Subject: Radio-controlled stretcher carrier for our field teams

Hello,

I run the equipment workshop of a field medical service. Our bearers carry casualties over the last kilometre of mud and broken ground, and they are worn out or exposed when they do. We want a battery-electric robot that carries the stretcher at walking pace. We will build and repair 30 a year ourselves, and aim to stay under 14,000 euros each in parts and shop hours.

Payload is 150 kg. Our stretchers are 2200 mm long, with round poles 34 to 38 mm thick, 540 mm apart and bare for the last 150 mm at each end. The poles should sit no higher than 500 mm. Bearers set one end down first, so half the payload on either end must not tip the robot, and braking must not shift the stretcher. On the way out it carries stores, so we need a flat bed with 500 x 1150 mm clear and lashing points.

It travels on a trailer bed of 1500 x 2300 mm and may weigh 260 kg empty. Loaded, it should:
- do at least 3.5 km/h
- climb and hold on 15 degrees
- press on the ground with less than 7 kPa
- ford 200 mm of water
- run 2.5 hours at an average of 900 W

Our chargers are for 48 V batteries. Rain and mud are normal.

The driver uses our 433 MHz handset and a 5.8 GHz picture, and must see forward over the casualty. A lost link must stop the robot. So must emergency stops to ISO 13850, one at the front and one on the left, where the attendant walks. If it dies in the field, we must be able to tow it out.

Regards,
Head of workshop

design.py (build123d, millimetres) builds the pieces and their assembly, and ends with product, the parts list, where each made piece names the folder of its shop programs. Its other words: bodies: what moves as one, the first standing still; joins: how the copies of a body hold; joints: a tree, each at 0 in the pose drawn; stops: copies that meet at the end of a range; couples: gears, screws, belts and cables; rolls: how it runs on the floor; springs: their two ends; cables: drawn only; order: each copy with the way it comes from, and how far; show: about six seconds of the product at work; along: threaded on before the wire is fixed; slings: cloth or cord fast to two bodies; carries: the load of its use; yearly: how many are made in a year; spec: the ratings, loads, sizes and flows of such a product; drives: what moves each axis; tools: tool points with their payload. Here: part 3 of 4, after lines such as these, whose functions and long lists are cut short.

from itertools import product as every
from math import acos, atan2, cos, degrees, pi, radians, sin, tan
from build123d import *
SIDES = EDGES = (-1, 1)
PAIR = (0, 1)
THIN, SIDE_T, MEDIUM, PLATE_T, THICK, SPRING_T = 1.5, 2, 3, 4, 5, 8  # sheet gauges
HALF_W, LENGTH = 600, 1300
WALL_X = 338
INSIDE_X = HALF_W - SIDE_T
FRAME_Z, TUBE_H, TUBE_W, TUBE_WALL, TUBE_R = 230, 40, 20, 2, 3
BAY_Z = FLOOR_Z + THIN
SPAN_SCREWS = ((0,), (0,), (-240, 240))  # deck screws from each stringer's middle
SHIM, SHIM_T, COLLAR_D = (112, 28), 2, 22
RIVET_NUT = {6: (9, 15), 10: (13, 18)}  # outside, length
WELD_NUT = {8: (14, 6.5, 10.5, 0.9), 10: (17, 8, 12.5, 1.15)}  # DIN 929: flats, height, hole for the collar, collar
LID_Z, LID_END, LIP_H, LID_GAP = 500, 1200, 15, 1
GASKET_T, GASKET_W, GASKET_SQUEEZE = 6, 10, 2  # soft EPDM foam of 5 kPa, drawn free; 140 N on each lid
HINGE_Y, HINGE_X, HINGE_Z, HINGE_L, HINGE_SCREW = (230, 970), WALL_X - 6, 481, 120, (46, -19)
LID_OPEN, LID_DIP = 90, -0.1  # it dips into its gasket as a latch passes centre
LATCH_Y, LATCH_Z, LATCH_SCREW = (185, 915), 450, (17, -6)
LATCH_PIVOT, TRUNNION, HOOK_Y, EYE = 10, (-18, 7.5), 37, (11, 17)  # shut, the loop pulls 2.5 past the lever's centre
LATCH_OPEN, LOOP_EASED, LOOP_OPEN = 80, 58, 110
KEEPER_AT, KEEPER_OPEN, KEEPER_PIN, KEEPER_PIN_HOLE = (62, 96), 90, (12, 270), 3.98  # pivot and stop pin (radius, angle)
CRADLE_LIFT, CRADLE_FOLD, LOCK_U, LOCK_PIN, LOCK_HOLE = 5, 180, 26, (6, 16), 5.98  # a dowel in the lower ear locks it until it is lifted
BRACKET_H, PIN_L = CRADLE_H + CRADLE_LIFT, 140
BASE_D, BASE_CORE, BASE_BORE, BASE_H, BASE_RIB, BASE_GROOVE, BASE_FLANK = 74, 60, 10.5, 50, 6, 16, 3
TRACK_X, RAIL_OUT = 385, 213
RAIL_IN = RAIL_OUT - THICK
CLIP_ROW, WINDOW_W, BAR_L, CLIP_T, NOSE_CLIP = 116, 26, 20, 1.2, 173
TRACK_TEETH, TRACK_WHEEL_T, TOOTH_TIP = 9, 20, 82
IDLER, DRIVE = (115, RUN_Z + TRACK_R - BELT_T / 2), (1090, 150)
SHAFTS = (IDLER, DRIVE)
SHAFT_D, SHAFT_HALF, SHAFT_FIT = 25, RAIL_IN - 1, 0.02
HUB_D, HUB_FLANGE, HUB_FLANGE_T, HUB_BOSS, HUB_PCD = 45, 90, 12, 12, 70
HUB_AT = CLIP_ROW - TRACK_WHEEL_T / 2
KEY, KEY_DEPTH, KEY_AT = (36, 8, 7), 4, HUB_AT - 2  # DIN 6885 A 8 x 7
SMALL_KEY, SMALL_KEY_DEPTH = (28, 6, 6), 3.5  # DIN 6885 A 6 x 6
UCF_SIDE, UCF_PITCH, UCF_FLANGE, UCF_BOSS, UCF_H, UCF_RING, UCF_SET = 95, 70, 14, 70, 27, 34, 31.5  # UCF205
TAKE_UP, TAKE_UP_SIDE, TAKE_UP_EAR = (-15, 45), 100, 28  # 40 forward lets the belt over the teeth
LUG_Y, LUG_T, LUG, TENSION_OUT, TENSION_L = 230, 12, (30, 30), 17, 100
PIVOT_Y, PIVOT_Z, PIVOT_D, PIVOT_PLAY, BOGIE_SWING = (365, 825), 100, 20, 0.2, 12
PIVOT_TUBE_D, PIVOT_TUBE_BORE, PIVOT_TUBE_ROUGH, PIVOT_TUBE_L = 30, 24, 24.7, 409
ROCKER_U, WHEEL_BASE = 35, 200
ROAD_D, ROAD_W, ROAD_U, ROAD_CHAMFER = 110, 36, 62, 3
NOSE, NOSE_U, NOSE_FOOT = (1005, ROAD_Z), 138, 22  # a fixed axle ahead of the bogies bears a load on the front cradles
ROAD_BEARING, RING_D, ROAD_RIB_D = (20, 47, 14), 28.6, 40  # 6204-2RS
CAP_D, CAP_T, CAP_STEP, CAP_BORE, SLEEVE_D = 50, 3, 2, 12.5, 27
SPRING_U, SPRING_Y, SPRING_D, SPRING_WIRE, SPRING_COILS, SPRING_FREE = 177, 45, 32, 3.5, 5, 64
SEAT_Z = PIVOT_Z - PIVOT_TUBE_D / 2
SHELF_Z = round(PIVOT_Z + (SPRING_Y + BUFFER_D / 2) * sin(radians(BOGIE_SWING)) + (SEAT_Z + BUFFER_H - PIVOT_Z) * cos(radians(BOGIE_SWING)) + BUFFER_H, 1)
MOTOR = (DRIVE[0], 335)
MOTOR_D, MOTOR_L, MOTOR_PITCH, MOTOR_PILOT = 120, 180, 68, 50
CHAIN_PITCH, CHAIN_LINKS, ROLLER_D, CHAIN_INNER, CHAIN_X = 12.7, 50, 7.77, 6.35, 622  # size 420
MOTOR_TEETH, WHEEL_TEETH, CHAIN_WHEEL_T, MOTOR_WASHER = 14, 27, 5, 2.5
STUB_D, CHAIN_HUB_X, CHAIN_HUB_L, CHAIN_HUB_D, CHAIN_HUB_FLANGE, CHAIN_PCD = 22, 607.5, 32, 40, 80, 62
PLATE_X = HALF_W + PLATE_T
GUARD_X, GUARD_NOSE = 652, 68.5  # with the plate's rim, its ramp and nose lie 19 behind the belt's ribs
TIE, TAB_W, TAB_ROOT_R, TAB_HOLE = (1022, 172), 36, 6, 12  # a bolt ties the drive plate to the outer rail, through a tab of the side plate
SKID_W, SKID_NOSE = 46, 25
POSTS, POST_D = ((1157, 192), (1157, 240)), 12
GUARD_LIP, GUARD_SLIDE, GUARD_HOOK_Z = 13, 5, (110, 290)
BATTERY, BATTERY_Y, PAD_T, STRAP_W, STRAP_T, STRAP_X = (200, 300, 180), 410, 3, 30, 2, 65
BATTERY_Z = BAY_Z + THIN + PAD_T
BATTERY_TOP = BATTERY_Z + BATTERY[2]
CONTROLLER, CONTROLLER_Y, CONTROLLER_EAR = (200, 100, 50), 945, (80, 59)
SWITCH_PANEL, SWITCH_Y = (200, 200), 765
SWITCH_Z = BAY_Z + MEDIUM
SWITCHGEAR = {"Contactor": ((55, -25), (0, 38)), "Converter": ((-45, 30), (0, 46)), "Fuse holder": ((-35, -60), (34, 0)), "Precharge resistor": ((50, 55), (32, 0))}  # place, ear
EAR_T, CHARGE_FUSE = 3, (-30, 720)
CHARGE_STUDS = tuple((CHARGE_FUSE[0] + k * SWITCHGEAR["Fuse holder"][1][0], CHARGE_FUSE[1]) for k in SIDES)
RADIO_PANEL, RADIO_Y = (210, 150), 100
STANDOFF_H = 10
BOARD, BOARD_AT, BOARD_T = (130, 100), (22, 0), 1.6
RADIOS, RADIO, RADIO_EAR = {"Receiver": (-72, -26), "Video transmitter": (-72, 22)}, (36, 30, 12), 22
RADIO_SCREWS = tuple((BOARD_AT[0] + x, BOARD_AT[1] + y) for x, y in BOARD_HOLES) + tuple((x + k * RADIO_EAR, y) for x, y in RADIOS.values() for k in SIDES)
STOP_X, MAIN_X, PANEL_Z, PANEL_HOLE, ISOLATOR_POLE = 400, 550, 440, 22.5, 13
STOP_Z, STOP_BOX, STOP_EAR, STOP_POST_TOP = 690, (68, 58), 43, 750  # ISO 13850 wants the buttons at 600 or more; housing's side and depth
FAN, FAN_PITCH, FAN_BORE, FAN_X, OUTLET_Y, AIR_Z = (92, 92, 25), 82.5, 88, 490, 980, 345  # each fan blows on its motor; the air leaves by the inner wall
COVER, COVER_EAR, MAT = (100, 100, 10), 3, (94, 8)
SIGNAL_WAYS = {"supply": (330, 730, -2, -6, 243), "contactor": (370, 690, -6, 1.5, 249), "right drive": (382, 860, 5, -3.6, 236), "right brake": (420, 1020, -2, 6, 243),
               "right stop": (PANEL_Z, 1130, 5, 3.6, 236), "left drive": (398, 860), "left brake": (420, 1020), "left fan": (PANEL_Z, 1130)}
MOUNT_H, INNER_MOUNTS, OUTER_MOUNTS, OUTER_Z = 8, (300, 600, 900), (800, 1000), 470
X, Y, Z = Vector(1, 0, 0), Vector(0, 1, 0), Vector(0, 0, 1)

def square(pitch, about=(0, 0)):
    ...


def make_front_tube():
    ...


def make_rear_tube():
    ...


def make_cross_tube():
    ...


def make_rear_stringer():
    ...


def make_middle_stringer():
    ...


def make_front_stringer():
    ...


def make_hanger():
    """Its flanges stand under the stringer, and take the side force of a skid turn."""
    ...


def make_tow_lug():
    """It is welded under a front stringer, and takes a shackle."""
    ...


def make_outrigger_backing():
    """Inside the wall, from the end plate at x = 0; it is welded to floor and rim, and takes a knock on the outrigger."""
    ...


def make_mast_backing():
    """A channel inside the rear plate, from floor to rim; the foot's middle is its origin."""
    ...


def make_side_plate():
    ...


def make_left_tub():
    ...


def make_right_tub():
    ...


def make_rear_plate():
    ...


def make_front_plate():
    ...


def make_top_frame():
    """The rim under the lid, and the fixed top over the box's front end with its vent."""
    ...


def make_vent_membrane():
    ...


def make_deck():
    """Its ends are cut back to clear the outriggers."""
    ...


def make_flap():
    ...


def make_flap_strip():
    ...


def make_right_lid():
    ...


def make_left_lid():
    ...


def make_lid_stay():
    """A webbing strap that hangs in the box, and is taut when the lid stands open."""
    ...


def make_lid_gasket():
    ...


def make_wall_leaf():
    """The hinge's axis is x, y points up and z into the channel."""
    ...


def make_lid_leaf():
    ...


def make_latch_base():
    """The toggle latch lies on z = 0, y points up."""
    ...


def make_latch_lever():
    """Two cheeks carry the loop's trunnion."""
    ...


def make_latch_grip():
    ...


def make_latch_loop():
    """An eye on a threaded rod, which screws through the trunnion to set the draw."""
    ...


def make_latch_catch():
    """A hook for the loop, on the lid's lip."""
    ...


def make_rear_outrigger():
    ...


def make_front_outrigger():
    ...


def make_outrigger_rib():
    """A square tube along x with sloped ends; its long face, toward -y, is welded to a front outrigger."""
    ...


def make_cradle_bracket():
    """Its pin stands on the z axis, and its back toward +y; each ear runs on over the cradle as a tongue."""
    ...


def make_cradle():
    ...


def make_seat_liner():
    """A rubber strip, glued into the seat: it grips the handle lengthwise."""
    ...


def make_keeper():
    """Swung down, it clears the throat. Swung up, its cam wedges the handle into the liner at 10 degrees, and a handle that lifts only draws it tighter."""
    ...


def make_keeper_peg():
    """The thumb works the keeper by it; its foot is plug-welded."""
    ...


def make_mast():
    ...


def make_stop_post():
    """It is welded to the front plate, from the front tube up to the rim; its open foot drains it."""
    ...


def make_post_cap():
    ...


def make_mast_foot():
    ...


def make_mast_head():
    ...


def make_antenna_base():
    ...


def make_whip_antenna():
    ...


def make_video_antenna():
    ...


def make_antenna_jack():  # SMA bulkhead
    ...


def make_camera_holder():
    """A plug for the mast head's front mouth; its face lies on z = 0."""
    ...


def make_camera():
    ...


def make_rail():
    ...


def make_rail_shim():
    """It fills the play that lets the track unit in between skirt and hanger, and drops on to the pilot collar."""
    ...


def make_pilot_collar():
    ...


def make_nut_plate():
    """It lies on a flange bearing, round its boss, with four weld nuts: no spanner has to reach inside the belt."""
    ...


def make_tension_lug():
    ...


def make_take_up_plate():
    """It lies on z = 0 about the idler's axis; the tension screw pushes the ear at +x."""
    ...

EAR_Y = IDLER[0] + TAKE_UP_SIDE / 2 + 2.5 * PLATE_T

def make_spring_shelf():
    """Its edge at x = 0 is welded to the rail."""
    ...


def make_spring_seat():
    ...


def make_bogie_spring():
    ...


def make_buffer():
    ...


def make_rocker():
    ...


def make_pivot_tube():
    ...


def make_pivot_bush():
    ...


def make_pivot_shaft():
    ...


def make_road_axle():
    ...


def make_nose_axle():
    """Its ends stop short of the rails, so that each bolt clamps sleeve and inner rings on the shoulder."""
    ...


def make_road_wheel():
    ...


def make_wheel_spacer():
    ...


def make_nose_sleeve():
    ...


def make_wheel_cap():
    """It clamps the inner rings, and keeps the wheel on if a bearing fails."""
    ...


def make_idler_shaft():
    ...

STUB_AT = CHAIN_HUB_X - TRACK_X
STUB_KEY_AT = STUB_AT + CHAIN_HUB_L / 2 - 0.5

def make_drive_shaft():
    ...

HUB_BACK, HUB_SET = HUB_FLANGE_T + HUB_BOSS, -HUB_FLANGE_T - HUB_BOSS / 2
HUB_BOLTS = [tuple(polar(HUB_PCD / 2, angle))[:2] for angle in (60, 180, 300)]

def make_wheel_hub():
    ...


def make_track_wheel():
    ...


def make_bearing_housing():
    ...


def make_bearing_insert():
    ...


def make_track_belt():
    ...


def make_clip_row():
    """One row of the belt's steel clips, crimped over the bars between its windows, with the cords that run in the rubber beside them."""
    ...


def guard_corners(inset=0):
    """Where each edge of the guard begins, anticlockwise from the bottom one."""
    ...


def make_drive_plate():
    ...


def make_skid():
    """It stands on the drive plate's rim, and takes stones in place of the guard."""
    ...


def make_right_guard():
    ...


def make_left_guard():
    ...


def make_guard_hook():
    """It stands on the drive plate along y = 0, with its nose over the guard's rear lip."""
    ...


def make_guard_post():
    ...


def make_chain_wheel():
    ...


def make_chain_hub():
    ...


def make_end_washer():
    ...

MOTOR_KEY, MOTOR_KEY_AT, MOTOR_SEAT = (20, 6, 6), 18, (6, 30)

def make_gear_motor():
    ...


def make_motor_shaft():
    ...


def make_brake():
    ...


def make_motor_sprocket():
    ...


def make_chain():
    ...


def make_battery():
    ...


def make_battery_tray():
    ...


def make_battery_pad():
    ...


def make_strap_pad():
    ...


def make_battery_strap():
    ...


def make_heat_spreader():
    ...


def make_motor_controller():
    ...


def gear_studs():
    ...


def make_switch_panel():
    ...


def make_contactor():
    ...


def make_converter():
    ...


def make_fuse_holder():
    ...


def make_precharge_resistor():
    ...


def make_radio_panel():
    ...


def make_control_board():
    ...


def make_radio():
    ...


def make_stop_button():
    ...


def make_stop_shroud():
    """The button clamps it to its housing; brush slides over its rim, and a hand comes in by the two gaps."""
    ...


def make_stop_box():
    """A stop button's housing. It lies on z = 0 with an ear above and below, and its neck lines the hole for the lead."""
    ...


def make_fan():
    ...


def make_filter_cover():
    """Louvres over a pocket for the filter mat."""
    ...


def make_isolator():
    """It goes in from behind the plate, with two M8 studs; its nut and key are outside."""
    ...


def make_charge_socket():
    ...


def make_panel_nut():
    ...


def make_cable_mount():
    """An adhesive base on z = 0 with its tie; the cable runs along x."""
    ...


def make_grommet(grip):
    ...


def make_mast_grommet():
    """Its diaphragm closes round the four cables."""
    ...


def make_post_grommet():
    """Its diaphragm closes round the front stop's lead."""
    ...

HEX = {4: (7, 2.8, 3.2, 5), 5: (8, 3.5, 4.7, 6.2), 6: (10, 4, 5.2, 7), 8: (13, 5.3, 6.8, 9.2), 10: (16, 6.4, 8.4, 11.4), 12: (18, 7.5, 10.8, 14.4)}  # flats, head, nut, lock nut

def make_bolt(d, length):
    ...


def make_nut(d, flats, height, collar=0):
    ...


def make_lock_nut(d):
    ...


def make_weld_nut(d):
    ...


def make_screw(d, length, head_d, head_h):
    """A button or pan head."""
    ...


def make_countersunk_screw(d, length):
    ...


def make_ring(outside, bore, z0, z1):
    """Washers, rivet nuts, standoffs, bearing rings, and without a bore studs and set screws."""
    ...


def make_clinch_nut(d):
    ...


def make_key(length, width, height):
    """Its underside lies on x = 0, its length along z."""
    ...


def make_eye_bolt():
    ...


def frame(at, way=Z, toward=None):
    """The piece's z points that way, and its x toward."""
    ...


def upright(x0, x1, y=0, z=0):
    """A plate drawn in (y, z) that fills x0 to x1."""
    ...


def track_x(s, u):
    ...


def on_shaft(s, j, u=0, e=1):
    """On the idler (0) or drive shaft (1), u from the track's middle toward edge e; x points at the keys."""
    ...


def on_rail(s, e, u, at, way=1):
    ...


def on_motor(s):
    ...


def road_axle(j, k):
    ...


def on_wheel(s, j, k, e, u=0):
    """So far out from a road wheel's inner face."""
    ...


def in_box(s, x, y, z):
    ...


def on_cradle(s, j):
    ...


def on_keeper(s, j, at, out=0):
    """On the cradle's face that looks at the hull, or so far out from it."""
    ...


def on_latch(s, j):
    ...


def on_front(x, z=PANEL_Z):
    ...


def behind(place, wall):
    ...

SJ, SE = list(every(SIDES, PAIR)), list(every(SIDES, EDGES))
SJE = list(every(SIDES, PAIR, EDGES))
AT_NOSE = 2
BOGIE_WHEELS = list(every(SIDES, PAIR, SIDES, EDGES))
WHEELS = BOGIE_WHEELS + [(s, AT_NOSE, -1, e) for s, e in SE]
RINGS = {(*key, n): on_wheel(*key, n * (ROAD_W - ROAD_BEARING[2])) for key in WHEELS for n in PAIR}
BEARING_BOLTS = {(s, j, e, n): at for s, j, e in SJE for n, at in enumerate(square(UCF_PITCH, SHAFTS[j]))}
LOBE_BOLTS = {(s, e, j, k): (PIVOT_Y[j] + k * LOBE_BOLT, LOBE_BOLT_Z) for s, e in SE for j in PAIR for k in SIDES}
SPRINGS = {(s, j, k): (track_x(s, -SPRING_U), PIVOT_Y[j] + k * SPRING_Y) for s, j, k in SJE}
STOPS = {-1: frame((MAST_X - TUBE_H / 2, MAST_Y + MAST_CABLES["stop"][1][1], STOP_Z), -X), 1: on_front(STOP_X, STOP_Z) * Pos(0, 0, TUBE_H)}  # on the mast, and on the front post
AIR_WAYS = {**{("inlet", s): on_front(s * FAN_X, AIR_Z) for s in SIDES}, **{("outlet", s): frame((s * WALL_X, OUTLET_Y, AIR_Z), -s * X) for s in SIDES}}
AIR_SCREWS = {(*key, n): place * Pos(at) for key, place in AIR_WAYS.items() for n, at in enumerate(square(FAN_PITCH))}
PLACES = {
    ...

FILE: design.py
    "Rail bolt": {**{key: on_rail(*key[:2], RAIL_OUT + (SIDE_T if key[1] > 0 else SHIM_T + MEDIUM), at) for key, at in LOBE_BOLTS.items()},
                  **{("tie", s): frame((s * PLATE_X, *TIE), s * X) for s in SIDES}},
    "Tension lug": {(s, e): frame((track_x(s, e * RAIL_OUT), LUG_Y, IDLER[1]), Y, s * e * X) for s, e in SE},
    "Tension screw": {(s, e): frame((track_x(s, e * (RAIL_OUT + TENSION_OUT)), EAR_Y + TENSION_L, IDLER[1]), Y) for s, e in SE},
    "Tension nut": {(s, e): frame((track_x(s, e * (RAIL_OUT + TENSION_OUT)), LUG_Y + LUG_T, IDLER[1]), Y) for s, e in SE},
    "Take-up plate": {(s, e): frame((track_x(s, e * RAIL_OUT), *IDLER), s * e * X, Y) for s, e in SE},
    "Spring shelf": {(s, j): frame((track_x(s, -RAIL_IN), PIVOT_Y[j], SHELF_Z), Z, s * X) for s, j in SJ},
    "Spring seat": {(s, j): Pos(track_x(s, -SPRING_U), PIVOT_Y[j], SEAT_Z - SPRING_T) for s, j in SJ},
    "Bogie spring": {key: Pos(*at, SEAT_Z) for key, at in SPRINGS.items()},
    "Buffer": {**{("seat", *key): Pos(*at, SEAT_Z) for key, at in SPRINGS.items()}, **{("shelf", *key): frame((*at, SHELF_Z), -Z) for key, at in SPRINGS.items()}},
    **{name: {(s, j): on_rail(s, 1, 0, (PIVOT_Y[j], PIVOT_Z)) for s, j in SJ} for name in ("Pivot tube", "Pivot shaft")},
    "Pivot bush": {(s, j, e): on_rail(s, e, PIVOT_TUBE_L / 2, (PIVOT_Y[j], PIVOT_Z)) for s, j, e in SJE},
    "Pilot collar": {(s, e, j): on_rail(s, e, RAIL_OUT, (PIVOT_Y[j], PIVOT_Z)) for s, j, e in SJE},
    "End bolt": {**{("pivot", s, e, j): on_rail(s, e, RAIL_OUT + THICK, (PIVOT_Y[j], PIVOT_Z)) for s, j, e in SJE}, **{("hub", s): on_shaft(s, 1, STUB_AT + CHAIN_HUB_L + MEDIUM) for s in SIDES}},
    "Rocker": {(s, j, e): on_rail(s, e, ROCKER_U, (PIVOT_Y[j], PIVOT_Z)) for s, j, e in SJE},
    "Road axle": {(s, j, k): on_rail(s, 1, 0, road_axle(j, k)) for s, j, k in SJE},
    "Nose axle": {(s,): on_rail(s, 1, 0, NOSE) for s in SIDES},
    **{name: {(s, e): on_rail(s, e, u, NOSE) for s, e in SE} for name, u in (("Nose sleeve", NOSE_U + ROAD_W), ("Nose bolt", RAIL_OUT))},
    **{name: {key: on_wheel(*key, u) for key in WHEELS} for name, u in (("Road wheel", ROAD_W / 2), ("Wheel spacer", ROAD_BEARING[2]))},
    **{name: {key: on_wheel(*key, ROAD_W + u) for key in BOGIE_WHEELS} for name, u in (("Wheel cap", 0), ("Wheel nut", CAP_STEP + CAP_T))},
    "Inner ring": RINGS,
    "Outer ring": RINGS,
    "Idler shaft": {(s,): on_shaft(s, 0) for s in SIDES},
    "Drive shaft": {(s,): on_shaft(s, 1) for s in SIDES},
    "Hub key": {(s, j, e): on_shaft(s, j, KEY_AT, e) * Pos(SHAFT_D / 2 - KEY_DEPTH, 0) for s, j, e in SJE},
    **{name: {(s, j, e): on_shaft(s, j, HUB_AT, e) for s, j, e in SJE} for name in ("Wheel hub", "Track wheel")},
    "Hub set screw": {(s, j, e): on_shaft(s, j, HUB_AT + HUB_SET, e) * frame((0, (SHAFT_D - SHAFT_FIT) / 2 + 10, 0), Y) for s, j, e in SJE},
    **{name: {(s, j, e, n): on_shaft(s, j, HUB_AT + TRACK_WHEEL_T + u, e) * Pos(at) for s, j, e in SJE for n, at in enumerate(HUB_BOLTS)} for name, u in (("Hub washer", 0), ("Hub bolt", 1.6))},
    "Bearing housing": {(s, j, e): on_rail(s, e, RAIL_IN, SHAFTS[j], -1) for s, j, e in SJE},
    "Bearing insert": {(s, j, e): on_shaft(s, j, RAIL_IN, e) * Rot(180, 0, 0) for s, j, e in SJE},
    "Bearing set screw": {(s, j, e): on_shaft(s, j, RAIL_IN - UCF_SET, e) * frame((0, -(SHAFT_D - SHAFT_FIT) / 2 - 6, 0), -Y) for s, j, e in SJE},
    **{name: {key: on_rail(key[0], key[2], RAIL_OUT + out, at) for key, at in BEARING_BOLTS.items() if key[1] == j} for name, j, out in (("Take-up bolt", 0, PLATE_T), ("Bearing bolt", 1, 0))},
    "Nut plate": {(s, j, e): on_rail(s, e, RAIL_IN - UCF_FLANGE, SHAFTS[j], -1) for s, j, e in SJE},
    "Track belt": {(s,): frame((s * TRACK_X, 0, 0), X) for s in SIDES},
    "Clip row": {(s, e): frame((track_x(s, e * CLIP_ROW), 0, 0), X) for s, e in SE},
    # drives
    "Drive plate": {(s,): upright(s * HALF_W, s * PLATE_X) for s in SIDES},
    "Skid": {(s,): upright(s * PLATE_X, s * (PLATE_X + SKID_W)) for s in SIDES},
    "Guard post": {(s, n): frame((s * PLATE_X, *at), s * X) for s in SIDES for n, at in enumerate(POSTS)},
    "Guard hook": {(s, n): frame((s * PLATE_X, guard_corners()[6].X + GUARD_LIP, z), -s * Z, Y) for s in SIDES for n, z in enumerate(GUARD_HOOK_Z)},
    "Guard screw": {(s, n): frame((s * GUARD_X, *at), s * X) for s in SIDES for n, at in enumerate(POSTS)},
    "Left guard": {(): frame((-GUARD_X, 0, 0), X)},
    "Right guard": {(): frame((GUARD_X, 0, 0), X)},
    "Gear motor": {(s,): frame((s * HALF_W, *MOTOR), s * X) for s in SIDES},
    "Brake": {(s,): frame((s * (HALF_W - MOTOR_L), *MOTOR), s * X) for s in SIDES},
    **{name: {(s,): on_motor(s) for s in SIDES} for name in ("Motor shaft", "Motor sprocket")},
    "Motor key": {(s,): on_motor(s) * Pos(STUB_D / 2 - SMALL_KEY_DEPTH, 0, MOTOR_KEY_AT) for s in SIDES},
    **{name: {(s,): on_motor(s) * Pos(0, 0, MOTOR_SEAT[1] + z) for s in SIDES} for name, z in (("Motor washer", 0), ("Motor nut", MOTOR_WASHER))},
    "Chain key": {(s,): on_shaft(s, 1, STUB_KEY_AT) * Pos(STUB_D / 2 - SMALL_KEY_DEPTH, 0) for s in SIDES},
    **{name: {(s,): on_shaft(s, 1, STUB_AT + HUB_FLANGE_T) for s in SIDES} for name in ("Chain hub", "Chain wheel")},
    "End washer": {(s,): on_shaft(s, 1, STUB_AT + CHAIN_HUB_L) for s in SIDES},
    "Chain": {(s,): frame((s * CHAIN_X, 0, 0), X) for s in SIDES},
    # electrics
    **{name: {(s,): in_box(s, 0, BATTERY_Y, z) for s in SIDES} for name, z in (("Battery tray", BAY_Z), ("Battery pad", BAY_Z + THIN), ("Battery", BATTERY_Z))},
    **{name: {(s, k): in_box(s, k * STRAP_X, BATTERY_Y, z) for s, k in SE} for name, z in (("Strap pad", BATTERY_TOP - GASKET_SQUEEZE / 2), ("Battery strap", BAY_Z + THIN))},

    **{name: {(s,): in_box(s, 0, CONTROLLER_Y, z) for s in SIDES} for name, z in (("Heat spreader", BAY_Z), ("Motor controller", SWITCH_Z))},
    "Switch panel": {(): in_box(1, 0, SWITCH_Y, BAY_Z)},
    **{name: {(): in_box(1, x, SWITCH_Y + y, SWITCH_Z)} for name, ((x, y), _) in SWITCHGEAR.items()},
    **{name: {(n,): in_box(1, x, SWITCH_Y + y, z) for n, (x, y) in enumerate(gear_studs())} for name, z in (("Panel stud", BAY_Z), ("Lock nut M5", SWITCH_Z + EAR_T))},
    "Charge fuse": {(): in_box(-1, *CHARGE_FUSE, BAY_Z)},
    "Fuse nut": {(n,): in_box(-1, *at, BAY_Z + EAR_T) for n, at in enumerate(CHARGE_STUDS)},
    "Cable mount": {**{("inner", s, name, y): frame((s * (WALL_X + THIN), y, z), s * X) for name, (z, end, *way) in SIGNAL_WAYS.items() for s in [1 if way else -1] for y in INNER_MOUNTS if y < end},
                    **{("outer", s, y): frame((s * INSIDE_X, y, OUTER_Z), -s * X) for s in SIDES for y in OUTER_MOUNTS}},
    "Radio panel": {(): in_box(-1, 0, RADIO_Y, BAY_Z)},
    **{name: {(n,): in_box(-1, x, RADIO_Y + y, BAY_Z + z) for n, (x, y) in enumerate(RADIO_SCREWS)} for name, z in (("Standoff", 0), ("Board screw", STANDOFF_H + BOARD_T))},
    **{name: {(): in_box(-1, x, RADIO_Y + y, BAY_Z + STANDOFF_H)} for name, (x, y) in {"Control board": BOARD_AT, **RADIOS}.items()},
    "Stop post": {(): Pos(STOP_X, LENGTH + TUBE_H / 2, FRAME_Z)},
    "Post cap": {(): Pos(STOP_X, LENGTH + TUBE_H / 2, STOP_POST_TOP)},
    "Post grommet": {(): behind(on_front(STOP_X), THIN)},
    **{name: {(s,): place * Pos(0, 0, z) for s, place in STOPS.items()} for name, z in (("Stop box", 0), ("Stop shroud", STOP_BOX[1]), ("Stop button", STOP_BOX[1] + THIN))},
    "Stop screw": {(s, k): STOPS[s] * Pos(0, k * STOP_EAR, EAR_T) for s, k in SE},
    "Isolator": {(): on_front(MAIN_X)},
    "Charge socket": {(): on_front(-MAIN_X)},
    "Panel nut": {("isolator",): on_front(MAIN_X), ("socket",): behind(on_front(-MAIN_X), THIN)},
    "Filter cover": AIR_WAYS,
    "Filter mat": AIR_WAYS,
    "Fan": {(s,): behind(AIR_WAYS["inlet", s], THIN) for s in SIDES},
    **{name: {key[1:]: place * Pos(0, 0, COVER_EAR) for key, place in AIR_SCREWS.items() if key[0] == way} for name, way in (("Fan screw", "inlet"), ("Cover screw", "outlet"))},
    **{name: {key[1:]: behind(place, grip) for key, place in AIR_SCREWS.items() if key[0] == way} for name, way, grip in (("Fan nut", "inlet", THIN + FAN[2]), ("Cover nut", "outlet", THIN))},
}


def copies(name, piece):
    return [place * piece for place in PLACES[name].values()]


def pick(names, *key):
    """The copies of these pieces whose keys begin so; None stands for any value."""
    return [f"{name}-{n}" for name in names.split(", ") for n, own in enumerate(PLACES[name], 1) if all(a is None or a == b for a, b in zip(key, own))]


def one(name, *key):
    return pick(name, *key)[0]


if __name__ == "__main__":
    assembly = Compound(children=[
        *copies("Rear tube", make_rear_tube()),  # Rear tube
        *copies("Front tube", make_front_tube()),  # Front tube
        *copies("Cross tube", make_cross_tube()),  # Cross tube
        *copies("Rear stringer", make_rear_stringer()),  # Rear stringer
        *copies("Middle stringer", make_middle_stringer()),  # Middle stringer
        *copies("Front stringer", make_front_stringer()),  # Front stringer
        *copies("Hanger", make_hanger()),  # Hanger
        *copies("Tow lug", make_tow_lug()),  # Tow lug
        *copies("Outrigger backing", make_outrigger_backing()),  # Outrigger backing
        *copies("Mast backing", make_mast_backing()),  # Mast backing
        *copies("Left tub", make_left_tub()),  # Left tub
        *copies("Right tub", make_right_tub()),  # Right tub
        *copies("Side plate", make_side_plate()),  # Side plate
        *copies("Rear plate", make_rear_plate()),  # Rear plate
        *copies("Front plate", make_front_plate()),  # Front plate
        *copies("Top frame", make_top_frame()),  # Top frame
        *copies("Floor stud", make_ring(6, 0, 0, 18)),  # Floor stud
        *copies("Floor nut", make_lock_nut(6)),  # Floor nut
        *copies("Weld nut M8", make_weld_nut(8)),  # Weld nut M8
        *copies("Hinge nut", make_clinch_nut(5)),  # Hinge nut
        *copies("Latch nut", make_clinch_nut(4)),  # Latch nut
        *copies("Rivet nut M6", make_ring(RIVET_NUT[6][0], 6, 0, -RIVET_NUT[6][1])),  # Rivet nut M6
        *copies("Floor grommet", make_grommet(THIN + TUBE_WALL)),  # Floor grommet
        *copies("Vent membrane", make_vent_membrane()),  # Vent membrane
        *copies("Deck", make_deck()),  # Deck
        *copies("Deck screw", make_countersunk_screw(6, 30)),  # Deck screw
        *copies("Eye bolt", make_eye_bolt()),  # Eye bolt
        *copies("Eye washer", make_ring(24, 8.4, 0, 2)),  # Eye washer
        *copies("Lock nut M8", make_lock_nut(8)),  # Lock nut M8
        *copies("Flap", make_flap()),  # Flap
        *copies("Flap strip", make_flap_strip()),  # Flap strip
        *copies("Flap screw", make_screw(6, 20, 12, 4.6)),  # Flap screw
        *copies("Left lid", make_left_lid()),  # Left lid
        *copies("Right lid", make_right_lid()),  # Right lid
        *copies("Lid gasket", make_lid_gasket()),  # Lid gasket
        *copies("Lid stay", make_lid_stay()),  # Lid stay
        *copies("Lid stud", make_ring(5, 0, 0, 12)),  # Lid stud
        *copies("Lip stud", make_ring(4, 0, 0, 10)),  # Lip stud
        *copies("Lip nut", make_lock_nut(4)),  # Lip nut
        *copies("Wall stud", make_ring(5, 0, 0, 12)),  # Wall stud
        *copies("Stay washer", make_ring(10, 5.3, 0, 1)),  # Stay washer
        *copies("Stay nut", make_lock_nut(5)),  # Stay nut
        *copies("Wall leaf", make_wall_leaf()),  # Wall leaf
        *copies("Lid leaf", make_lid_leaf()),  # Lid leaf
        *copies("Hinge screw", make_screw(5, 8, 9.5, 2.75)),  # Hinge screw
        *copies("Latch base", make_latch_base()),  # Latch base
        *copies("Latch lever", make_latch_lever()),  # Latch lever
        *copies("Latch grip", make_latch_grip()),  # Latch grip
        *copies("Latch loop", make_latch_loop()),  # Latch loop
        *copies("Latch catch", make_latch_catch()),  # Latch catch
        *copies("Latch screw", make_screw(4, 8, 7.6, 2.2)),  # Latch screw
        *copies("Rear outrigger", make_rear_outrigger()),  # Rear outrigger
        *copies("Front outrigger", make_front_outrigger()),  # Front outrigger
        *copies("Outrigger rib", make_outrigger_rib()),  # Outrigger rib
        *copies("Outrigger screw", make_screw(8, 25, 14, 4.4)),  # Outrigger screw
        *copies("Cradle bracket", make_cradle_bracket()),  # Cradle bracket
        *copies("Cradle", make_cradle()),  # Cradle
        *copies("Seat liner", make_seat_liner()),  # Seat liner
        *copies("Lock pin", make_ring(LOCK_PIN[0], 0, 0, LOCK_PIN[1])),  # Lock pin
        *copies("Cradle pin", make_bolt(8, PIN_L)),  # Cradle pin
        *copies("Keeper", make_keeper()),  # Keeper
        *copies("Keeper peg", make_keeper_peg()),  # Keeper peg
        *copies("Keeper screw", make_countersunk_screw(6, 35)),  # Keeper screw
        *copies("Keeper pin", make_ring(4, 0, 0, 20)),  # Keeper pin
        *copies("Wave washer", make_ring(12, 6.4, 0, 0.5)),  # Wave washer
        *copies("Keeper nut", make_lock_nut(6)),  # Keeper nut
        *copies("Mast", make_mast()),  # Mast
        *copies("Mast foot", make_mast_foot()),  # Mast foot
        *copies("Mast head", make_mast_head()),  # Mast head
        *copies("Mast grommet", make_mast_grommet()),  # Mast grommet
        *copies("Head grommet", make_grommet(TUBE_WALL)),  # Head grommet
        *copies("Rivet nut M10", make_ring(RIVET_NUT[10][0], 10, 0, -RIVET_NUT[10][1])),  # Rivet nut M10
        *copies("Antenna base", make_antenna_base()),  # Antenna base
        *copies("Whip antenna", make_whip_antenna()),  # Whip antenna
        *copies("Antenna jack", make_antenna_jack()),  # Antenna jack
        *copies("Video antenna", make_video_antenna()),  # Video antenna
        *copies("Camera holder", make_camera_holder()),  # Camera holder
        *copies("Camera", make_camera()),  # Camera
        *copies("Lens nut", make_ring(16, 12, 0, 3)),  # Lens nut
        *copies("Holder screw", make_screw(3.5, 9.5, 6.6, 2.9)),  # Holder screw
        *copies("Bolt M8", make_bolt(8, 16)),  # Bolt M8
        *copies("Rail", make_rail()),  # Rail
        *copies("Weld nut M10", make_weld_nut(10)),  # Weld nut M10
        *copies("Rail bolt", make_bolt(10, 20)),  # Rail bolt
        *copies("Rail shim", make_rail_shim()),  # Rail shim
        *copies("Pilot collar", make_pilot_collar()),  # Pilot collar
        *copies("Tension lug", make_tension_lug()),  # Tension lug
        *copies("Tension screw", make_bolt(10, TENSION_L)),  # Tension screw
        *copies("Tension nut", make_nut(10, HEX[10][0], HEX[10][2])),  # Tension nut
        *copies("Take-up plate", make_take_up_plate()),  # Take-up plate
        *copies("Spring shelf", make_spring_shelf()),  # Spring shelf
        *copies("Spring seat", make_spring_seat()),  # Spring seat
        *copies("Bogie spring", make_bogie_spring()),  # Bogie spring
        *copies("Buffer", make_buffer()),  # Buffer
        *copies("Pivot tube", make_pivot_tube()),  # Pivot tube
        *copies("Pivot shaft", make_pivot_shaft()),  # Pivot shaft
        *copies("Pivot bush", make_pivot_bush()),  # Pivot bush
        *copies("End bolt", make_bolt(10, 25)),  # End bolt
        *copies("Rocker", make_rocker()),  # Rocker
        *copies("Road axle", make_road_axle()),  # Road axle
        *copies("Nose axle", make_nose_axle()),  # Nose axle
        *copies("Nose sleeve", make_nose_sleeve()),  # Nose sleeve
        *copies("Nose bolt", make_screw(10, 25, 17.5, 5.5)),  # Nose bolt
        *copies("Road wheel", make_road_wheel()),  # Road wheel
        *copies("Wheel spacer", make_wheel_spacer()),  # Wheel spacer
        *copies("Wheel cap", make_wheel_cap()),  # Wheel cap
        *copies("Wheel nut", make_lock_nut(12)),  # Wheel nut
        *copies("Inner ring", make_ring(RING_D, ROAD_BEARING[0], 0, ROAD_BEARING[2])),  # Inner ring
        *copies("Outer ring", make_ring(ROAD_BEARING[1], RING_D, 0, ROAD_BEARING[2])),  # Outer ring
        *copies("Idler shaft", make_idler_shaft()),  # Idler shaft
        *copies("Drive shaft", make_drive_shaft()),  # Drive shaft
        *copies("Hub key", make_key(*KEY)),  # Hub key
        *copies("Wheel hub", make_wheel_hub()),  # Wheel hub
        *copies("Track wheel", make_track_wheel()),  # Track wheel
        *copies("Hub set screw", make_ring(6, 0, 0, -10)),  # Hub set screw
        *copies("Hub washer", make_ring(16, 8.4, 0, 1.6)),  # Hub washer
        *copies("Hub bolt", make_bolt(8, 35)),  # Hub bolt
        *copies("Bearing housing", make_bearing_housing()),  # Bearing housing
        *copies("Bearing insert", make_bearing_insert()),  # Bearing insert
        *copies("Bearing set screw", make_ring(6, 0, 0, -6)),  # Bearing set screw
        *copies("Take-up bolt", make_bolt(10, 40)),  # Take-up bolt
        *copies("Bearing bolt", make_bolt(10, 35)),  # Bearing bolt
        *copies("Nut plate", make_nut_plate()),  # Nut plate
        *copies("Track belt", make_track_belt()),  # Track belt
        *copies("Clip row", make_clip_row()),  # Clip row
        *copies("Drive plate", make_drive_plate()),  # Drive plate
        *copies("Skid", make_skid()),  # Skid
        *copies("Guard post", make_guard_post()),  # Guard post
        *copies("Guard hook", make_guard_hook()),  # Guard hook
        *copies("Guard screw", make_bolt(6, 12)),  # Guard screw
        *copies("Left guard", make_left_guard()),  # Left guard
        *copies("Right guard", make_right_guard()),  # Right guard
        *copies("Gear motor", make_gear_motor()),  # Gear motor
        *copies("Brake", make_brake()),  # Brake
        *copies("Motor shaft", make_motor_shaft()),  # Motor shaft
        *copies("Motor sprocket", make_motor_sprocket()),  # Motor sprocket
        *copies("Motor key", make_key(*MOTOR_KEY)),  # Motor key
        *copies("Motor washer", make_ring(28, 15, 0, MOTOR_WASHER)),  # Motor washer
        *copies("Motor nut", make_nut(14, 21, 7)),  # Motor nut
        *copies("Chain key", make_key(*SMALL_KEY)),  # Chain key
        *copies("Chain hub", make_chain_hub()),  # Chain hub
        *copies("Chain wheel", make_chain_wheel()),  # Chain wheel
        *copies("End washer", make_end_washer()),  # End washer
        *copies("Chain", make_chain()),  # Chain
        *copies("Battery tray", make_battery_tray()),  # Battery tray
        *copies("Battery pad", make_battery_pad()),  # Battery pad
        *copies("Battery", make_battery()),  # Battery
        *copies("Strap pad", make_strap_pad()),  # Strap pad
        *copies("Battery strap", make_battery_strap()),  # Battery strap
        *copies("Heat spreader", make_heat_spreader()),  # Heat spreader
        *copies("Motor controller", make_motor_controller()),  # Motor controller
        *copies("Switch panel", make_switch_panel()),  # Switch panel
        *copies("Contactor", make_contactor()),  # Contactor
        *copies("Converter", make_converter()),  # Converter
        *copies("Fuse holder", make_fuse_holder()),  # Fuse holder
        *copies("Precharge resistor", make_precharge_resistor()),  # Precharge resistor
        *copies("Panel stud", make_ring(5, 0, 0, 16)),  # Panel stud
        *copies("Lock nut M5", make_lock_nut(5)),  # Lock nut M5
        *copies("Charge fuse", make_fuse_holder()),  # Charge fuse
        *copies("Fuse nut", make_lock_nut(5)),  # Fuse nut
        *copies("Cable mount", make_cable_mount()),  # Cable mount
        *copies("Radio panel", make_radio_panel()),  # Radio panel
        *copies("Standoff", make_ring(4.2, 3, 0, STANDOFF_H)),  # Standoff
        *copies("Board screw", make_screw(3, 8, 5.6, 2.4)),  # Board screw
        *copies("Control board", make_control_board()),  # Control board
        *copies("Receiver", make_radio()),  # Receiver
        *copies("Video transmitter", make_radio()),  # Video transmitter
        *copies("Stop button", make_stop_button()),  # Stop button
        *copies("Stop post", make_stop_post()),  # Stop post
        *copies("Post cap", make_post_cap()),  # Post cap
        *copies("Post grommet", make_post_grommet()),  # Post grommet
        *copies("Stop box", make_stop_box()),  # Stop box
        *copies("Stop screw", make_screw(6, 16, 12, 4.6)),  # Stop screw
        *copies("Stop shroud", make_stop_shroud()),  # Stop shroud
        *copies("Isolator", make_isolator()),  # Isolator
        *copies("Charge socket", make_charge_socket()),  # Charge socket
        *copies("Panel nut", make_panel_nut()),  # Panel nut
        *copies("Fan", make_fan()),  # Fan
        *copies("Filter cover", make_filter_cover()),  # Filter cover
        *copies("Filter mat", make_ring(MAT[0], 0, 0, MAT[1])),  # Filter mat
        *copies("Fan screw", make_screw(4, 40, 8, 3.1)),  # Fan screw
        *copies("Fan nut", make_lock_nut(4)),  # Fan nut
        *copies("Cover screw", make_screw(4, 8, 7.6, 2.2)),  # Cover screw
        *copies("Cover nut", make_clinch_nut(4)),  # Cover nut
    ])


# ---------------------------------------------------------------- the product

GREEN, LID_GREY, BLACK, FRAME_GREY, ZINC = "#394338 paint", "#4f4f5e paint", "#1c1f24 paint", "#4a4d4a paint", "zinc steel"
S235, S355, DC01, C45, ALU, ALU_SHEET = "mild steel S235", "structural steel S355", "steel DC01", "steel C45", "aluminium 6061-T6", "aluminium 5052-H32"
SIDE_NAME = {-1: "left", 1: "right"}

MADE = {
    (S235, GREEN): "Rear tube, Front tube, Cross tube, Rear stringer, Middle stringer, Front stringer, Hanger, Tow lug, Outrigger backing, Mast backing, Stop post, Post cap, Side plate, Drive plate, Skid, Guard post, Guard hook",
    (DC01, GREEN): "Left tub, Right tub, Rear plate, Front plate, Top frame",
    (DC01, "#3f5a38 paint"): "Left guard, Right guard",
    (S235, "#3f5a38 paint"): "Flap strip",
    (S235, "#4b5145 paint"): "Mast, Mast foot, Mast head",
    (ALU_SHEET, LID_GREY): "Left lid, Right lid",
    (ALU_SHEET, "#34383d paint"): "Rear outrigger, Front outrigger, Cradle bracket",
    (ALU, "#34383d paint"): "Outrigger rib",
    (ALU, BLACK): "Cradle",
    (S355, "#30343a paint"): "Keeper, Keeper peg",
    (S355, FRAME_GREY): "Rail, Tension lug, Spring shelf, Spring seat, Rocker, Pivot tube, Road axle",
    (S235, FRAME_GREY): "Nut plate",
    (S235, ZINC): "Take-up plate, Rail shim, Pilot collar, Wheel spacer, Nose sleeve, Wheel cap, End washer",
    (C45, ZINC): "Pivot shaft, Nose axle, Idler shaft, Drive shaft, Chain hub",
    ("wear steel 450 HB", "blackened steel"): "Chain wheel",
    (ALU, "aluminium"): "Wheel hub",
    (ALU_SHEET, "aluminium"): "Battery tray, Battery strap, Heat spreader, Switch panel, Radio panel",
    ("spring steel", ZINC): "Bogie spring",
    ("PA6", "#d9cfa0 plastic"): "Track wheel",
    ("PA6", "black plastic"): "Road wheel",
    ("acetal (POM)", "white plastic"): "Pivot bush",
    ("acetal (POM)", "black plastic"): "Antenna base",
    ("ASA", "black plastic"): "Camera holder",
    ("plywood", "#3b2f33 paint"): "Deck",
    ("rubber EPDM", "#33363a rubber"): "Flap, Battery pad, Seat liner",
    ("foam", "black rubber"): "Lid gasket, Strap pad",
    ("FR4", "green plastic"): "Control board",
}

STANDARD = {
    "Floor stud": "STUD M6x18", "Floor nut": "ISO7040 M6", "Hinge nut": "CLINCH M5", "Latch nut": "CLINCH M4", "Deck screw": "ISO10642 M6x30", "Lock nut M8": "ISO7040 M8",
    "Lock nut M5": "ISO7040 M5", "Flap screw": "ISO7045 M6x20", "Stop screw": "ISO7045 M6x16", "Hinge screw": "ISO7380 M5x8", "Latch screw": "ISO7380 M4x8", "Outrigger screw": "ISO7380 M8x25",
    "Lock pin": "ISO2338 6x16", "Holder screw": "TAPPING 3.5x9.5", "Bolt M8": "ISO4017 M8x16", "Rail bolt": "ISO4017 M10x20",
    "Tension screw": f"ISO4017 M10x{TENSION_L}", "Tension nut": "ISO4032 M10", "End bolt": "ISO4017 M10x25", "Wheel nut": "ISO7040 M12", "Nose bolt": "ISO7380 M10x25",
    "Hub set screw": "ISO4026 M6x10", "Bearing set screw": "ISO4026 M6x6", "Hub washer": "ISO7089 M8", "Hub bolt": "ISO4017 M8x35",
    "Take-up bolt": "ISO4017 M10x40", "Bearing bolt": "ISO4017 M10x35", "Motor washer": "ISO7089 M14", "Guard screw": "ISO4017 M6x12", "Motor nut": "ISO4035 M14x1.5", "Panel stud": "STUD M5x16",
    "Standoff": f"STANDOFF M3x{STANDOFF_H}", "Board screw": "ISO7045 M3x8", "Lid stud": "STUD M5x12", "Wall stud": "STUD M5x12", "Stay washer": "ISO7089 M5", "Stay nut": "ISO7040 M5",
    "Lip stud": "STUD M4x10", "Lip nut": "ISO10511 M4", "Fuse nut": "ISO7040 M5", "Keeper screw": "ISO10642 M6x35", "Keeper pin": "ISO2338 4x20", "Wave washer": "DIN137 M6", "Keeper nut": "ISO7040 M6",
    "Fan screw": "ISO7045 M4x40", "Fan nut": "ISO10511 M4", "Cover screw": "ISO7380 M4x8", "Cover nut": "CLINCH M4",
}
DARK = {"Lid stud": LID_GREY, "Wall stud": GREEN, **dict.fromkeys(("Lock pin", "Lock nut M8", "Keeper screw", "Keeper pin", "Keeper nut"), "blackened steel")}


def unit(name, finish, material, grams, *threads):
    return {"bought": name, "finish": finish, "material": material, "grams": grams, **({"threads": list(threads)} if threads else {})}


def thread(male, d, pitch, z0, z1, at=(0, 0)):
    return {"male": male, "d": d, "pitch": pitch, "from": [*at, z0], "to": [*at, z1]}


MOTOR_NAME = "brushless gear motor 48 V 1000 W, planetary gearbox 10:1, Hall sensors, spring-applied brake 12 V 20 W 5 N m with latching hand release"
BELT_NAME, UCF_NAME = "snowmobile track belt 380 x 2424, pitch 50.5, with steel clips", "flange bearing unit UCF205, sealed"
HINGE_NAME, LATCH_NAME = "friction torque hinge 120 mm, 3.5 N m", "over-centre toggle latch with adjustable loop and red grip"
FILTER_NAME = "louvred air filter for a 92 mm fan, with open-cell mat, IP54"
UNITS = {
    **{f"Weld nut M{d}": unit(f"weld nut DIN 929 M{d}", GREEN if d == 8 else FRAME_GREY, S235, grams, thread(False, d, pitch, 0, WELD_NUT[d][1])) for d, pitch, grams in ((8, 1.25, 6), (10, 1.5, 10))},
    **{f"Rivet nut M{d}": unit(f"rivet nut M{d}, flush head", ZINC, S235, grams, thread(False, d, pitch, 0, -RIVET_NUT[d][1])) for d, pitch, grams in ((6, 1, 4), (10, 1.5, 9))},
    "Floor grommet": unit("rubber grommet 25 x 20 for 3.5 mm", "black rubber", "rubber EPDM", 2),
    "Mast grommet": unit("rubber diaphragm grommet 25 for 10.5 mm, IP65", "black rubber", "rubber EPDM", 3),
    "Head grommet": unit("rubber grommet 25 x 20 for 2 mm", "black rubber", "rubber EPDM", 2),
    "Vent membrane": unit("self-adhesive vent pad, membrane on a polyester backing, IP66", "black plastic", "PET", 15),
    "Lid stay": unit("polyester webbing strap 20 mm with two eyelets, 2 kN", "black fabric", "fabric", 12),
    "Cable mount": unit("adhesive cable tie mount with tie", "black plastic", "PA6", 1),
    "Lens nut": unit("lock ring for an M12 x 0.5 lens", "black plastic", "PC", 0.4, thread(False, 12, 0.5, 0, 3)),
    "Eye bolt": unit("long-shank eye bolt M8 x 30", ZINC, S235, 60, thread(True, 8, 1.25, 0, -30)),
    "Eye washer": unit("large washer DIN 9021 M8", ZINC, S235, 6),
    "Cradle pin": unit(f"hexagon bolt ISO 4014 M8 x {PIN_L}, plain shank", "blackened steel", "bolt steel 23MnB4", 60, thread(True, 8, 1.25, 28 - PIN_L, -PIN_L)),
    "Wall leaf": unit(HINGE_NAME, LID_GREY, DC01, 90), "Lid leaf": unit(HINGE_NAME, LID_GREY, DC01, 40),
    **{f"Latch {name}": unit(LATCH_NAME, ZINC, DC01, grams) for name, grams in (("base", 17), ("lever", 12), ("loop", 10))},
    "Latch grip": unit(LATCH_NAME, "#d8372a plastic", "PVC", 3),
    "Latch catch": unit("catch plate with hook, for a toggle latch", ZINC, DC01, 6),
    "Whip antenna": unit("whip antenna 433 MHz, 50 ohm, M10 stud", "black plastic", "PVC", 320, thread(True, 10, 1.5, -BASE_H + 10, -BASE_H - 15)),
    "Video antenna": unit("antenna 5.8 GHz, SMA plug", "black plastic", "ABS", 14, thread(False, 6.35, 0.706, 0, 7)),
    "Antenna jack": unit("SMA bulkhead jack, 50 ohm", "brass", "brass C360", 4, thread(True, 6.35, 0.706, 0, 8)),
    "Camera": unit("video camera 12 V 1 W, M12 lens", "black plastic", "ABS", 9, thread(True, 12, 0.5, 0, -12)),
    "Buffer": unit("rubber buffer 20 x 20 with M6 stud", "black rubber", "rubber NR", 14, thread(True, 6, 1, 0, -8)),
    **{name: unit(f"parallel key DIN 6885 A {key[1]} x {key[2]} x {key[0]}", "steel", C45, grams) for name, key, grams in (("Hub key", KEY, 15), ("Chain key", SMALL_KEY, 8), ("Motor key", MOTOR_KEY, 5))},
    "Bearing housing": unit(UCF_NAME, "#2b302d paint", "cast iron", 680),
    **{f"{name} ring": unit("sealed ball bearing 6204-2RS, 20 x 47 x 14", "steel", "bearing steel 100Cr6", grams) for name, grams in (("Inner", 40), ("Outer", 66))},
    "Bearing insert": unit(UCF_NAME, "steel", "bearing steel 100Cr6", 120, {"male": False, "d": 6, "pitch": 1, "from": [0, UCF_RING / 2, UCF_SET], "to": [0, SHAFT_D / 2, UCF_SET]}),
    # The clips are stiff, and their row bends with the belt between them
    "Track belt": unit(BELT_NAME, "black rubber", "rubber NR", 10500), "Clip row": unit(BELT_NAME, ZINC, DC01, 400) | {"flexible": True},
    "Gear motor": unit(MOTOR_NAME, "#25272b paint", "aluminium A380", 6200, *[thread(False, 8, 1.25, 0, -18, at) for at in square(MOTOR_PITCH)]),
    "Motor shaft": unit(MOTOR_NAME, "steel", "alloy steel 42CrMo4", 300, thread(True, 14, 1.5, MOTOR_SEAT[1] - 0.5, MOTOR_SEAT[1] + 11)),
    "Brake": unit(MOTOR_NAME, ZINC, S235, 1100),
    "Motor sprocket": unit(f"sprocket 420, {MOTOR_TEETH} teeth, bore 22, hardened", "blackened steel", C45, 170),
    "Chain": unit(f"roller chain 420, {CHAIN_LINKS} links", "blackened steel", C45, 375),
    "Battery": unit("LiFePO4 battery 48 V 30 Ah with BMS protection, thermistor and 60 A fuse", "#27457a plastic", "ABS", 13500),
    "Motor controller": unit("four-quadrant brushless motor controller 48 V 50 A, with regenerative braking input and speed pulse output", "aluminium", "aluminium 6063-T6", 1100),
    "Contactor": unit("sealed contactor 48 V 200 A, coil 12 V 8 W", "black plastic", "PA6-GF30", 430),
    "Converter": unit("DC-DC converter 48 V to 12 V 10 A", "aluminium", "aluminium A380", 280),
    "Fuse holder": unit("fuse holder with fuse 58 V 10 A", "black plastic", "PA6-GF30", 35),
    "Charge fuse": unit("fuse holder with fuse 58 V 25 A", "black plastic", "PA6-GF30", 35),
    "Precharge resistor": unit("aluminium-clad resistor 120 ohm 25 W", "brass", "aluminium 6063-T6", 25),
    "Receiver": unit("radio receiver 433 MHz 5 V 0.5 W, serial output", "black plastic", "ABS", 18),
    "Video transmitter": unit("video transmitter 5.8 GHz 12 V 4 W", "aluminium", "aluminium 6063-T6", 28),
    **{name: unit(what, finish, "PA6-GF30", grams, thread(True, 22, 1.5, 0, -16)) for name, what, finish, grams in (
        ("Stop button", "emergency stop button 22 mm, latching, two positive-opening normally closed contacts, 10 A, IP65", "red plastic", 65),
        ("Charge socket", "charging socket 58 V 20 A with cap, IP67", "black plastic", 40))},
    "Isolator": unit("battery isolator switch 48 V 150 A with key, IP65", "red plastic", "PA6-GF30", 130, thread(True, 22, 1.5, 0, 16)),
    "Panel nut": unit("panel nut M22 x 1.5", "black plastic", "PA6-GF30", 3, thread(False, 22, 1.5, 0, 5)),
    "Stop shroud": unit("guard ring for a 22 mm emergency stop button", "yellow plastic", "PA6-GF30", 20),
    "Stop box": unit("surface housing with nut M22 x 1.5 for an emergency stop button, cable entry behind, IP65", "yellow plastic", "PC", 90, thread(False, 22, 1.5, STOP_BOX[1] - MEDIUM, STOP_BOX[1])),
    "Post grommet": unit("rubber diaphragm grommet 25 for 3.5 mm, IP65", "black rubber", "rubber EPDM", 2),
    "Fan": unit("axial fan 92 x 92 x 25, 12 V 8 W, IP68", "black plastic", "PBT-GF30", 130),
    "Filter cover": unit(FILTER_NAME, "black plastic", "ABS", 40), "Filter mat": unit(FILTER_NAME, "grey fabric", "foam", 2),
}


def handed(name, s):
    return pick(f"{SIDE_NAME[s].title()} {name}")


def side_plate(s):
    return pick("Side plate", s)


def bogie_name(s, j):
    return f"{SIDE_NAME[s]} {('rear', 'front')[j]} bogie"


def wheel_name(s, j, k, e):
    return f"{SIDE_NAME[s]} {'outer' if e > 0 else 'inner'} wheel {2 * j + (k + 3) // 2}"


def shaft_name(s, j):
    return f"{SIDE_NAME[s]} {('idler', 'drive')[j]}"


def latch_name(s, j):
    return f"{SIDE_NAME[s]} {('rear', 'front')[j]} latch"


def loop_name(s, j):
    return f"{latch_name(s, j)} loop"


def keeper_name(s, j):
    return f"{SIDE_NAME[s]} {('rear', 'front')[j]} keeper"


def cradle_name(s, j):
    return f"{SIDE_NAME[s]} {('rear', 'front')[j]} cradle"


def tensioner_name(s, e):
    return f"{SIDE_NAME[s]} {'outer' if e > 0 else 'inner'} tension screw"


def folded_aside(s, j):
    return s * (1 - 2 * j) * CRADLE_FOLD


def hinge(name, on, at, axis, **more):
    return {"name": name, "type": "hinge", "on": on, "moves": name, "at": list(at), "axis": list(axis), **more}


def bodies():
    found = {"hull": []}
    for s, j in SJ:
        found[shaft_name(s, j)] = pick(("Idler shaft", "Drive shaft")[j], s) + pick("Hub key, Wheel hub, Track wheel, Hub set screw, Hub washer, Hub bolt, Bearing insert, Bearing set screw", s, j)
        found[bogie_name(s, j)] = pick("Pivot tube, Pivot bush, Rocker, Road axle, Spring seat, Inner ring, Wheel spacer, Wheel cap, Wheel nut", s, j) + pick("Buffer", "seat", s, j)
        found[latch_name(s, j)] = pick("Latch lever, Latch grip", s, j)
        found[loop_name(s, j)] = pick("Latch loop", s, j)
        found[cradle_name(s, j)] = pick("Cradle, Seat liner, Lock pin, Keeper screw, Keeper pin, Wave washer, Keeper nut", s, j)
        found[keeper_name(s, j)] = pick("Keeper, Keeper peg", s, j)
    for s in SIDES:
        found[shaft_name(s, 1)] += pick("Chain key, Chain hub, Chain wheel, End washer", s) + pick("Bolt M8", "wheel", s) + pick("End bolt", "hub", s)
        found[f"{SIDE_NAME[s]} motor"] = pick("Motor shaft, Motor sprocket, Motor key, Motor washer, Motor nut", s)
        found[f"{SIDE_NAME[s]} lid"] = handed("lid", s) + pick("Lid leaf, Latch catch, Lid stud, Lip stud, Lip nut", s) + pick("Stay washer, Stay nut", "lid", s)
        found[f"{SIDE_NAME[s]} take-up"] = pick("Take-up plate", s) + pick("Bearing housing, Take-up bolt, Nut plate", s, 0) + pick("Weld nut M10", "bearing", s, 0)
    return found | {tensioner_name(s, e): pick("Tension screw, Tension nut", s, e) for s, e in SE} | {wheel_name(*key): pick("Road wheel, Outer ring", *key) for key in WHEELS}


def joints():
    pitch = 1.5
    backed_off, out = 360 * TAKE_UP[1] / pitch, 360 * (LUG_Y + LUG_T + 3 - EAR_Y) / pitch
    for s, e in SE:  # with its lock nut run back it also goes 15 further in, and pushes the take-up before it
        yield hinge(tensioner_name(s, e), "hull", (track_x(s, e * (RAIL_OUT + TENSION_OUT)), LUG_Y, IDLER[1]), Y, type="screw", pitch=pitch, range=[0, out], comes_out=True)
    for s in SIDES:  # its eight bolts are eased first, and the belt follows it
        yield hinge(f"{SIDE_NAME[s]} take-up", "hull", (s * TRACK_X, *IDLER), Y, type="slide", range=list(TAKE_UP), holds_by=[one("Take-up plate", s, 1), one("Rail", s, 1)],
                    after={tensioner_name(s, e): backed_off for e in EDGES})
    for s, j in SJ:
        yield hinge(shaft_name(s, j), "hull" if j else f"{SIDE_NAME[s]} take-up", (s * TRACK_X, *SHAFTS[j]), -X)
        yield hinge(bogie_name(s, j), "hull", (s * TRACK_X, PIVOT_Y[j], PIVOT_Z), X, range=[-BOGIE_SWING, BOGIE_SWING])
        yield hinge(latch_name(s, j), "hull", (s * (HALF_W + LATCH_PIVOT), LATCH_Y[j], LATCH_Z), -s * Y, range=[0, LATCH_OPEN], holds_by=pick("Latch loop, Latch catch", s, j),
                    after={loop_name(s, j): LOOP_OPEN})
        yield hinge(loop_name(s, j), latch_name(s, j), (on_latch(s, j) * Pos(0, *TRUNNION)).position, s * Y, slack=True)
        yield hinge(cradle_name(s, j), "hull", on_cradle(s, j), Z, type="turn-slide", range={"slide": [0, CRADLE_LIFT], "turn": sorted((0, folded_aside(s, j)))}, holds_by="hand",
                    after={f"{cradle_name(s, j)}.slide": CRADLE_LIFT})
        yield hinge(keeper_name(s, j), cradle_name(s, j), on_keeper(s, j, KEEPER_AT).position, -s * Y, range=[0, KEEPER_OPEN], holds_by=pick("Wave washer, Keeper", s, j))
    for s, j, k, e in WHEELS:
        yield hinge(wheel_name(s, j, k, e), "hull" if j == AT_NOSE else bogie_name(s, j), on_wheel(s, j, k, e, ROAD_W / 2).position, -X)
    for s in SIDES:
        yield hinge(f"{SIDE_NAME[s]} motor", "hull", (s * HALF_W, *MOTOR), -X)
        yield hinge(f"{SIDE_NAME[s]} lid", "hull", (s * HINGE_X, LID_END / 2, HINGE_Z), -s * Y, range=[LID_DIP, LID_OPEN], holds_by=pick("Wall leaf, Lid leaf", s, 0),
                    after={latch_name(s, j): LATCH_OPEN for j in PAIR} | {loop_name(s, j): LOOP_OPEN for j in PAIR})

def joins():
    """Screws without a lock nut go in with medium threadlocker, and the drive plates are bedded on non-setting sealant; neither is listed"""
    def join(how, firsts, seconds):
        return [[a, b, how] for a in firsts for b in seconds]

    found = []
    for s in SIDES:  # MIG fillets on frame and plate, stitch welds and seam sealer on the 1.5 sheet, projection welds on the nuts
        side, tub_, ends = side_plate(s), handed("tub", s), pick("Rear plate, Front plate")
        tubes = pick("Rear tube, Cross tube, Front tube")
        for n, name in enumerate(("Rear stringer", "Middle stringer", "Front stringer")):
            found += join("weld", pick(name, s), tubes[n:n + 2])
        found += join("weld", pick("Tow lug", s), pick("Front stringer", s) + pick("Front tube")) + join("weld", pick("Outrigger rib", s), pick("Front outrigger", s))
        found += join("weld", tub_, tubes + side + ends) + join("weld", side, tubes + ends) + join("weld", pick("Top frame", s), side + tub_ + ends)
        found += join("weld", pick("Outrigger backing", s), tub_ + pick("Top frame", s)) + join("weld", pick("Weld nut M8", "side", s), side)
        # The studs and sheet nuts are self-clinching: their heads and undercuts sink into the sheet
        found += join("press", pick("Lid stud, Lip stud", s), handed("lid", s)) + join("press", pick("Wall stud", "stay", s), side)
        found += join("glue", pick("Cable mount", "inner", s), tub_) + join("glue", pick("Cable mount", "outer", s), side)
        found += join("press", pick("Floor stud, Hinge nut, Cover nut", s), tub_) + join("press", pick("Latch nut", s), side)
        found += join("glue", pick("Lid gasket, Vent membrane", s), pick("Top frame", s)) + join("glue", pick("Battery pad", s), pick("Battery tray", s))
        found += join("weld", pick("Skid, Guard post, Guard hook", s), pick("Drive plate", s)) + join("weld", pick("Spring shelf", s), pick("Rail", s, -1))
    for s, j in SJ:
        found += join("weld", pick("Hanger", s, j), pick(("Middle stringer", "Front stringer")[j], s))
        found += join("weld", pick("Cradle bracket", s, j), pick(("Rear outrigger", "Front outrigger")[j], s))
        found += join("weld", pick("Rocker", s, j), pick("Pivot tube, Road axle", s, j)) + join("weld", pick("Spring seat", s, j), pick("Pivot tube", s, j))
        found += join("press", pick("Pivot bush", s, j), pick("Pivot tube", s, j)) + join("press", pick("Keeper pin, Lock pin", s, j), pick("Cradle", s, j))
        found += join("glue", pick("Seat liner", s, j), pick("Cradle", s, j)) + join("weld", pick("Keeper peg", s, j), pick("Keeper", s, j))
        found += join("weld", pick("Weld nut M8", "wall", s, j) + pick(("Rear plate", "Front plate")[j]), pick("Outrigger backing", s, j))
    for s, e in SE:
        found += join("weld", pick("Weld nut M10", "rail", s, e) + pick("Tension lug", s, e), pick("Rail", s, e))
        found += join("glue", pick("Strap pad", s, e), pick("Battery strap", s, e))
    for key in SJE:
        found += join("weld", pick("Weld nut M10", "bearing", *key), pick("Nut plate", *key))
    for key in WHEELS:
        found += join("press", pick("Outer ring", *key), pick("Road wheel", *key))
    found += join("weld", pick("Rear plate"), pick("Rear tube")) + join("weld", pick("Front plate"), pick("Front tube")) + join("weld", pick("Stop post"), pick("Front plate, Post cap"))
    found += join("weld", pick("Weld nut M8", "mast") + pick("Rear plate, Left tub") + pick("Top frame", -1), pick("Mast backing")) + join("press", pick("Wall stud", "fuse"), pick("Left tub"))
    found += join("weld", pick("Mast foot, Mast head"), pick("Mast")) + join("crimp", pick("Rivet nut M10"), pick("Mast head")) + join("crimp", pick("Rivet nut M6", "flap"), pick("Rear tube"))
    found += join("crimp", pick("Rivet nut M6", "stop", -1), pick("Mast")) + join("crimp", pick("Rivet nut M6", "stop", 1), pick("Stop post"))
    under = [one(f"{name} stringer", s) for s in SIDES for name, screws in zip(("Rear", "Middle", "Front"), SPAN_SCREWS) for _ in screws]
    found += [[nut, tube, "crimp"] for nut, tube in zip(pick("Rivet nut M6", "deck"), under)]
    return found + join("press", pick("Panel stud"), pick("Switch panel")) + join("press", pick("Standoff"), pick("Radio panel"))


def put(names, way=Z, travel=60):
    return {"put": names, "from": list(way), "travel": travel}


def built(name, steps, way=Z, travel=60):
    """Put together aside, then fitted as one."""
    return [{"group": name, "steps": steps}, put(["@" + name], way, travel)]


def hull_steps():
    steps = [put(pick("Rear tube"))]
    for name, tube in (("Rear", pick("Cross tube", 0)), ("Middle", pick("Cross tube", 1)), ("Front", pick("Front tube"))):
        steps += [put(pick(f"{name} stringer"), Y), put(tube, Y)]
    for s in SIDES:
        out, side = s * X, SIDE_NAME[s]
        steps += [put(pick("Hanger", s), out, 20), put(pick("Tow lug", s), -Z, 20)]
        pressed = [put(pick("Floor stud", s) + (pick("Wall stud", "fuse") if s < 0 else []), -Z, 25), put(pick("Hinge nut, Cover nut", s), out, 20)]
        steps += built(f"{side} tub", [put(handed("tub", s)), *pressed, put(pick("Outrigger backing", s), out, 20), put(pick("Weld nut M8", "wall", s), out, 20)])
        steps += built(f"{side} side", [put(side_plate(s)), put(pick("Weld nut M8", "side", s) + pick("Latch nut", s), -out, 20), put(pick("Wall stud", "stay", s), out, 20)], out)
    steps += built("rear face", [put(pick("Rear plate")), put(pick("Mast backing"), Y, 20), put(pick("Weld nut M8", "mast"), Y, 20)], -Y)
    steps += [put(pick("Front plate"), Y), put(pick("Top frame")), put(pick("Stop post"), Y), put(pick("Post cap"), Z, 20)]
    return steps + [put(pick("Rivet nut M6", "flap"), -Y, 25), put(pick("Rivet nut M6", "deck"), Z, 25), put(pick("Rivet nut M6", "stop", 1), Y, 25)]


def wheel_group(s, j, k, e):
    key, out = (s, j, k, e), s * e * X
    rings = [put(pick("Inner ring, Outer ring", *key, 0), -out, 25), put(pick("Wheel spacer", *key), out, 30), put(pick("Inner ring, Outer ring", *key, 1), out, 25)]
    return {"group": wheel_name(*key), "steps": [put(pick("Road wheel", *key)), *rings]}


def bogie_steps(s, j):
    steps = [put(pick("Pivot tube", s, j))] + [put(pick("Rocker", s, j, e), s * e * X, 200) for e in EDGES]
    steps += [put(pick("Road axle", s, j), s * X, 200), put(pick("Spring seat", s, j), -Z, 20)]
    for e in EDGES:
        out = s * e * X
        steps += [put(pick("Pivot bush", s, j, e), out, 35)]
        for k in SIDES:
            steps += [wheel_group(s, j, k, e), {"put": ["@" + wheel_name(s, j, k, e)], "path": [list(58.5 * out), list(80 * k * Y)]}]
        steps += [put(pick(name, s, j, None, e), out, 30) for name in ("Wheel cap", "Wheel nut")]
    return steps + [put(pick("Pivot shaft", s, j), s * X, 430), put(pick("Buffer", "seat", s, j), Z, 20), put(pick("Bogie spring", s, j), Z, 30)]


def nose_steps(s):
    steps = [put(pick("Nose axle", s))]
    for e in EDGES:
        steps += [wheel_group(s, AT_NOSE, -1, e), put(["@" + wheel_name(s, AT_NOSE, -1, e)], s * e * X, 75), put(pick("Nose sleeve", s, e), s * e * X, 40)]
    return steps
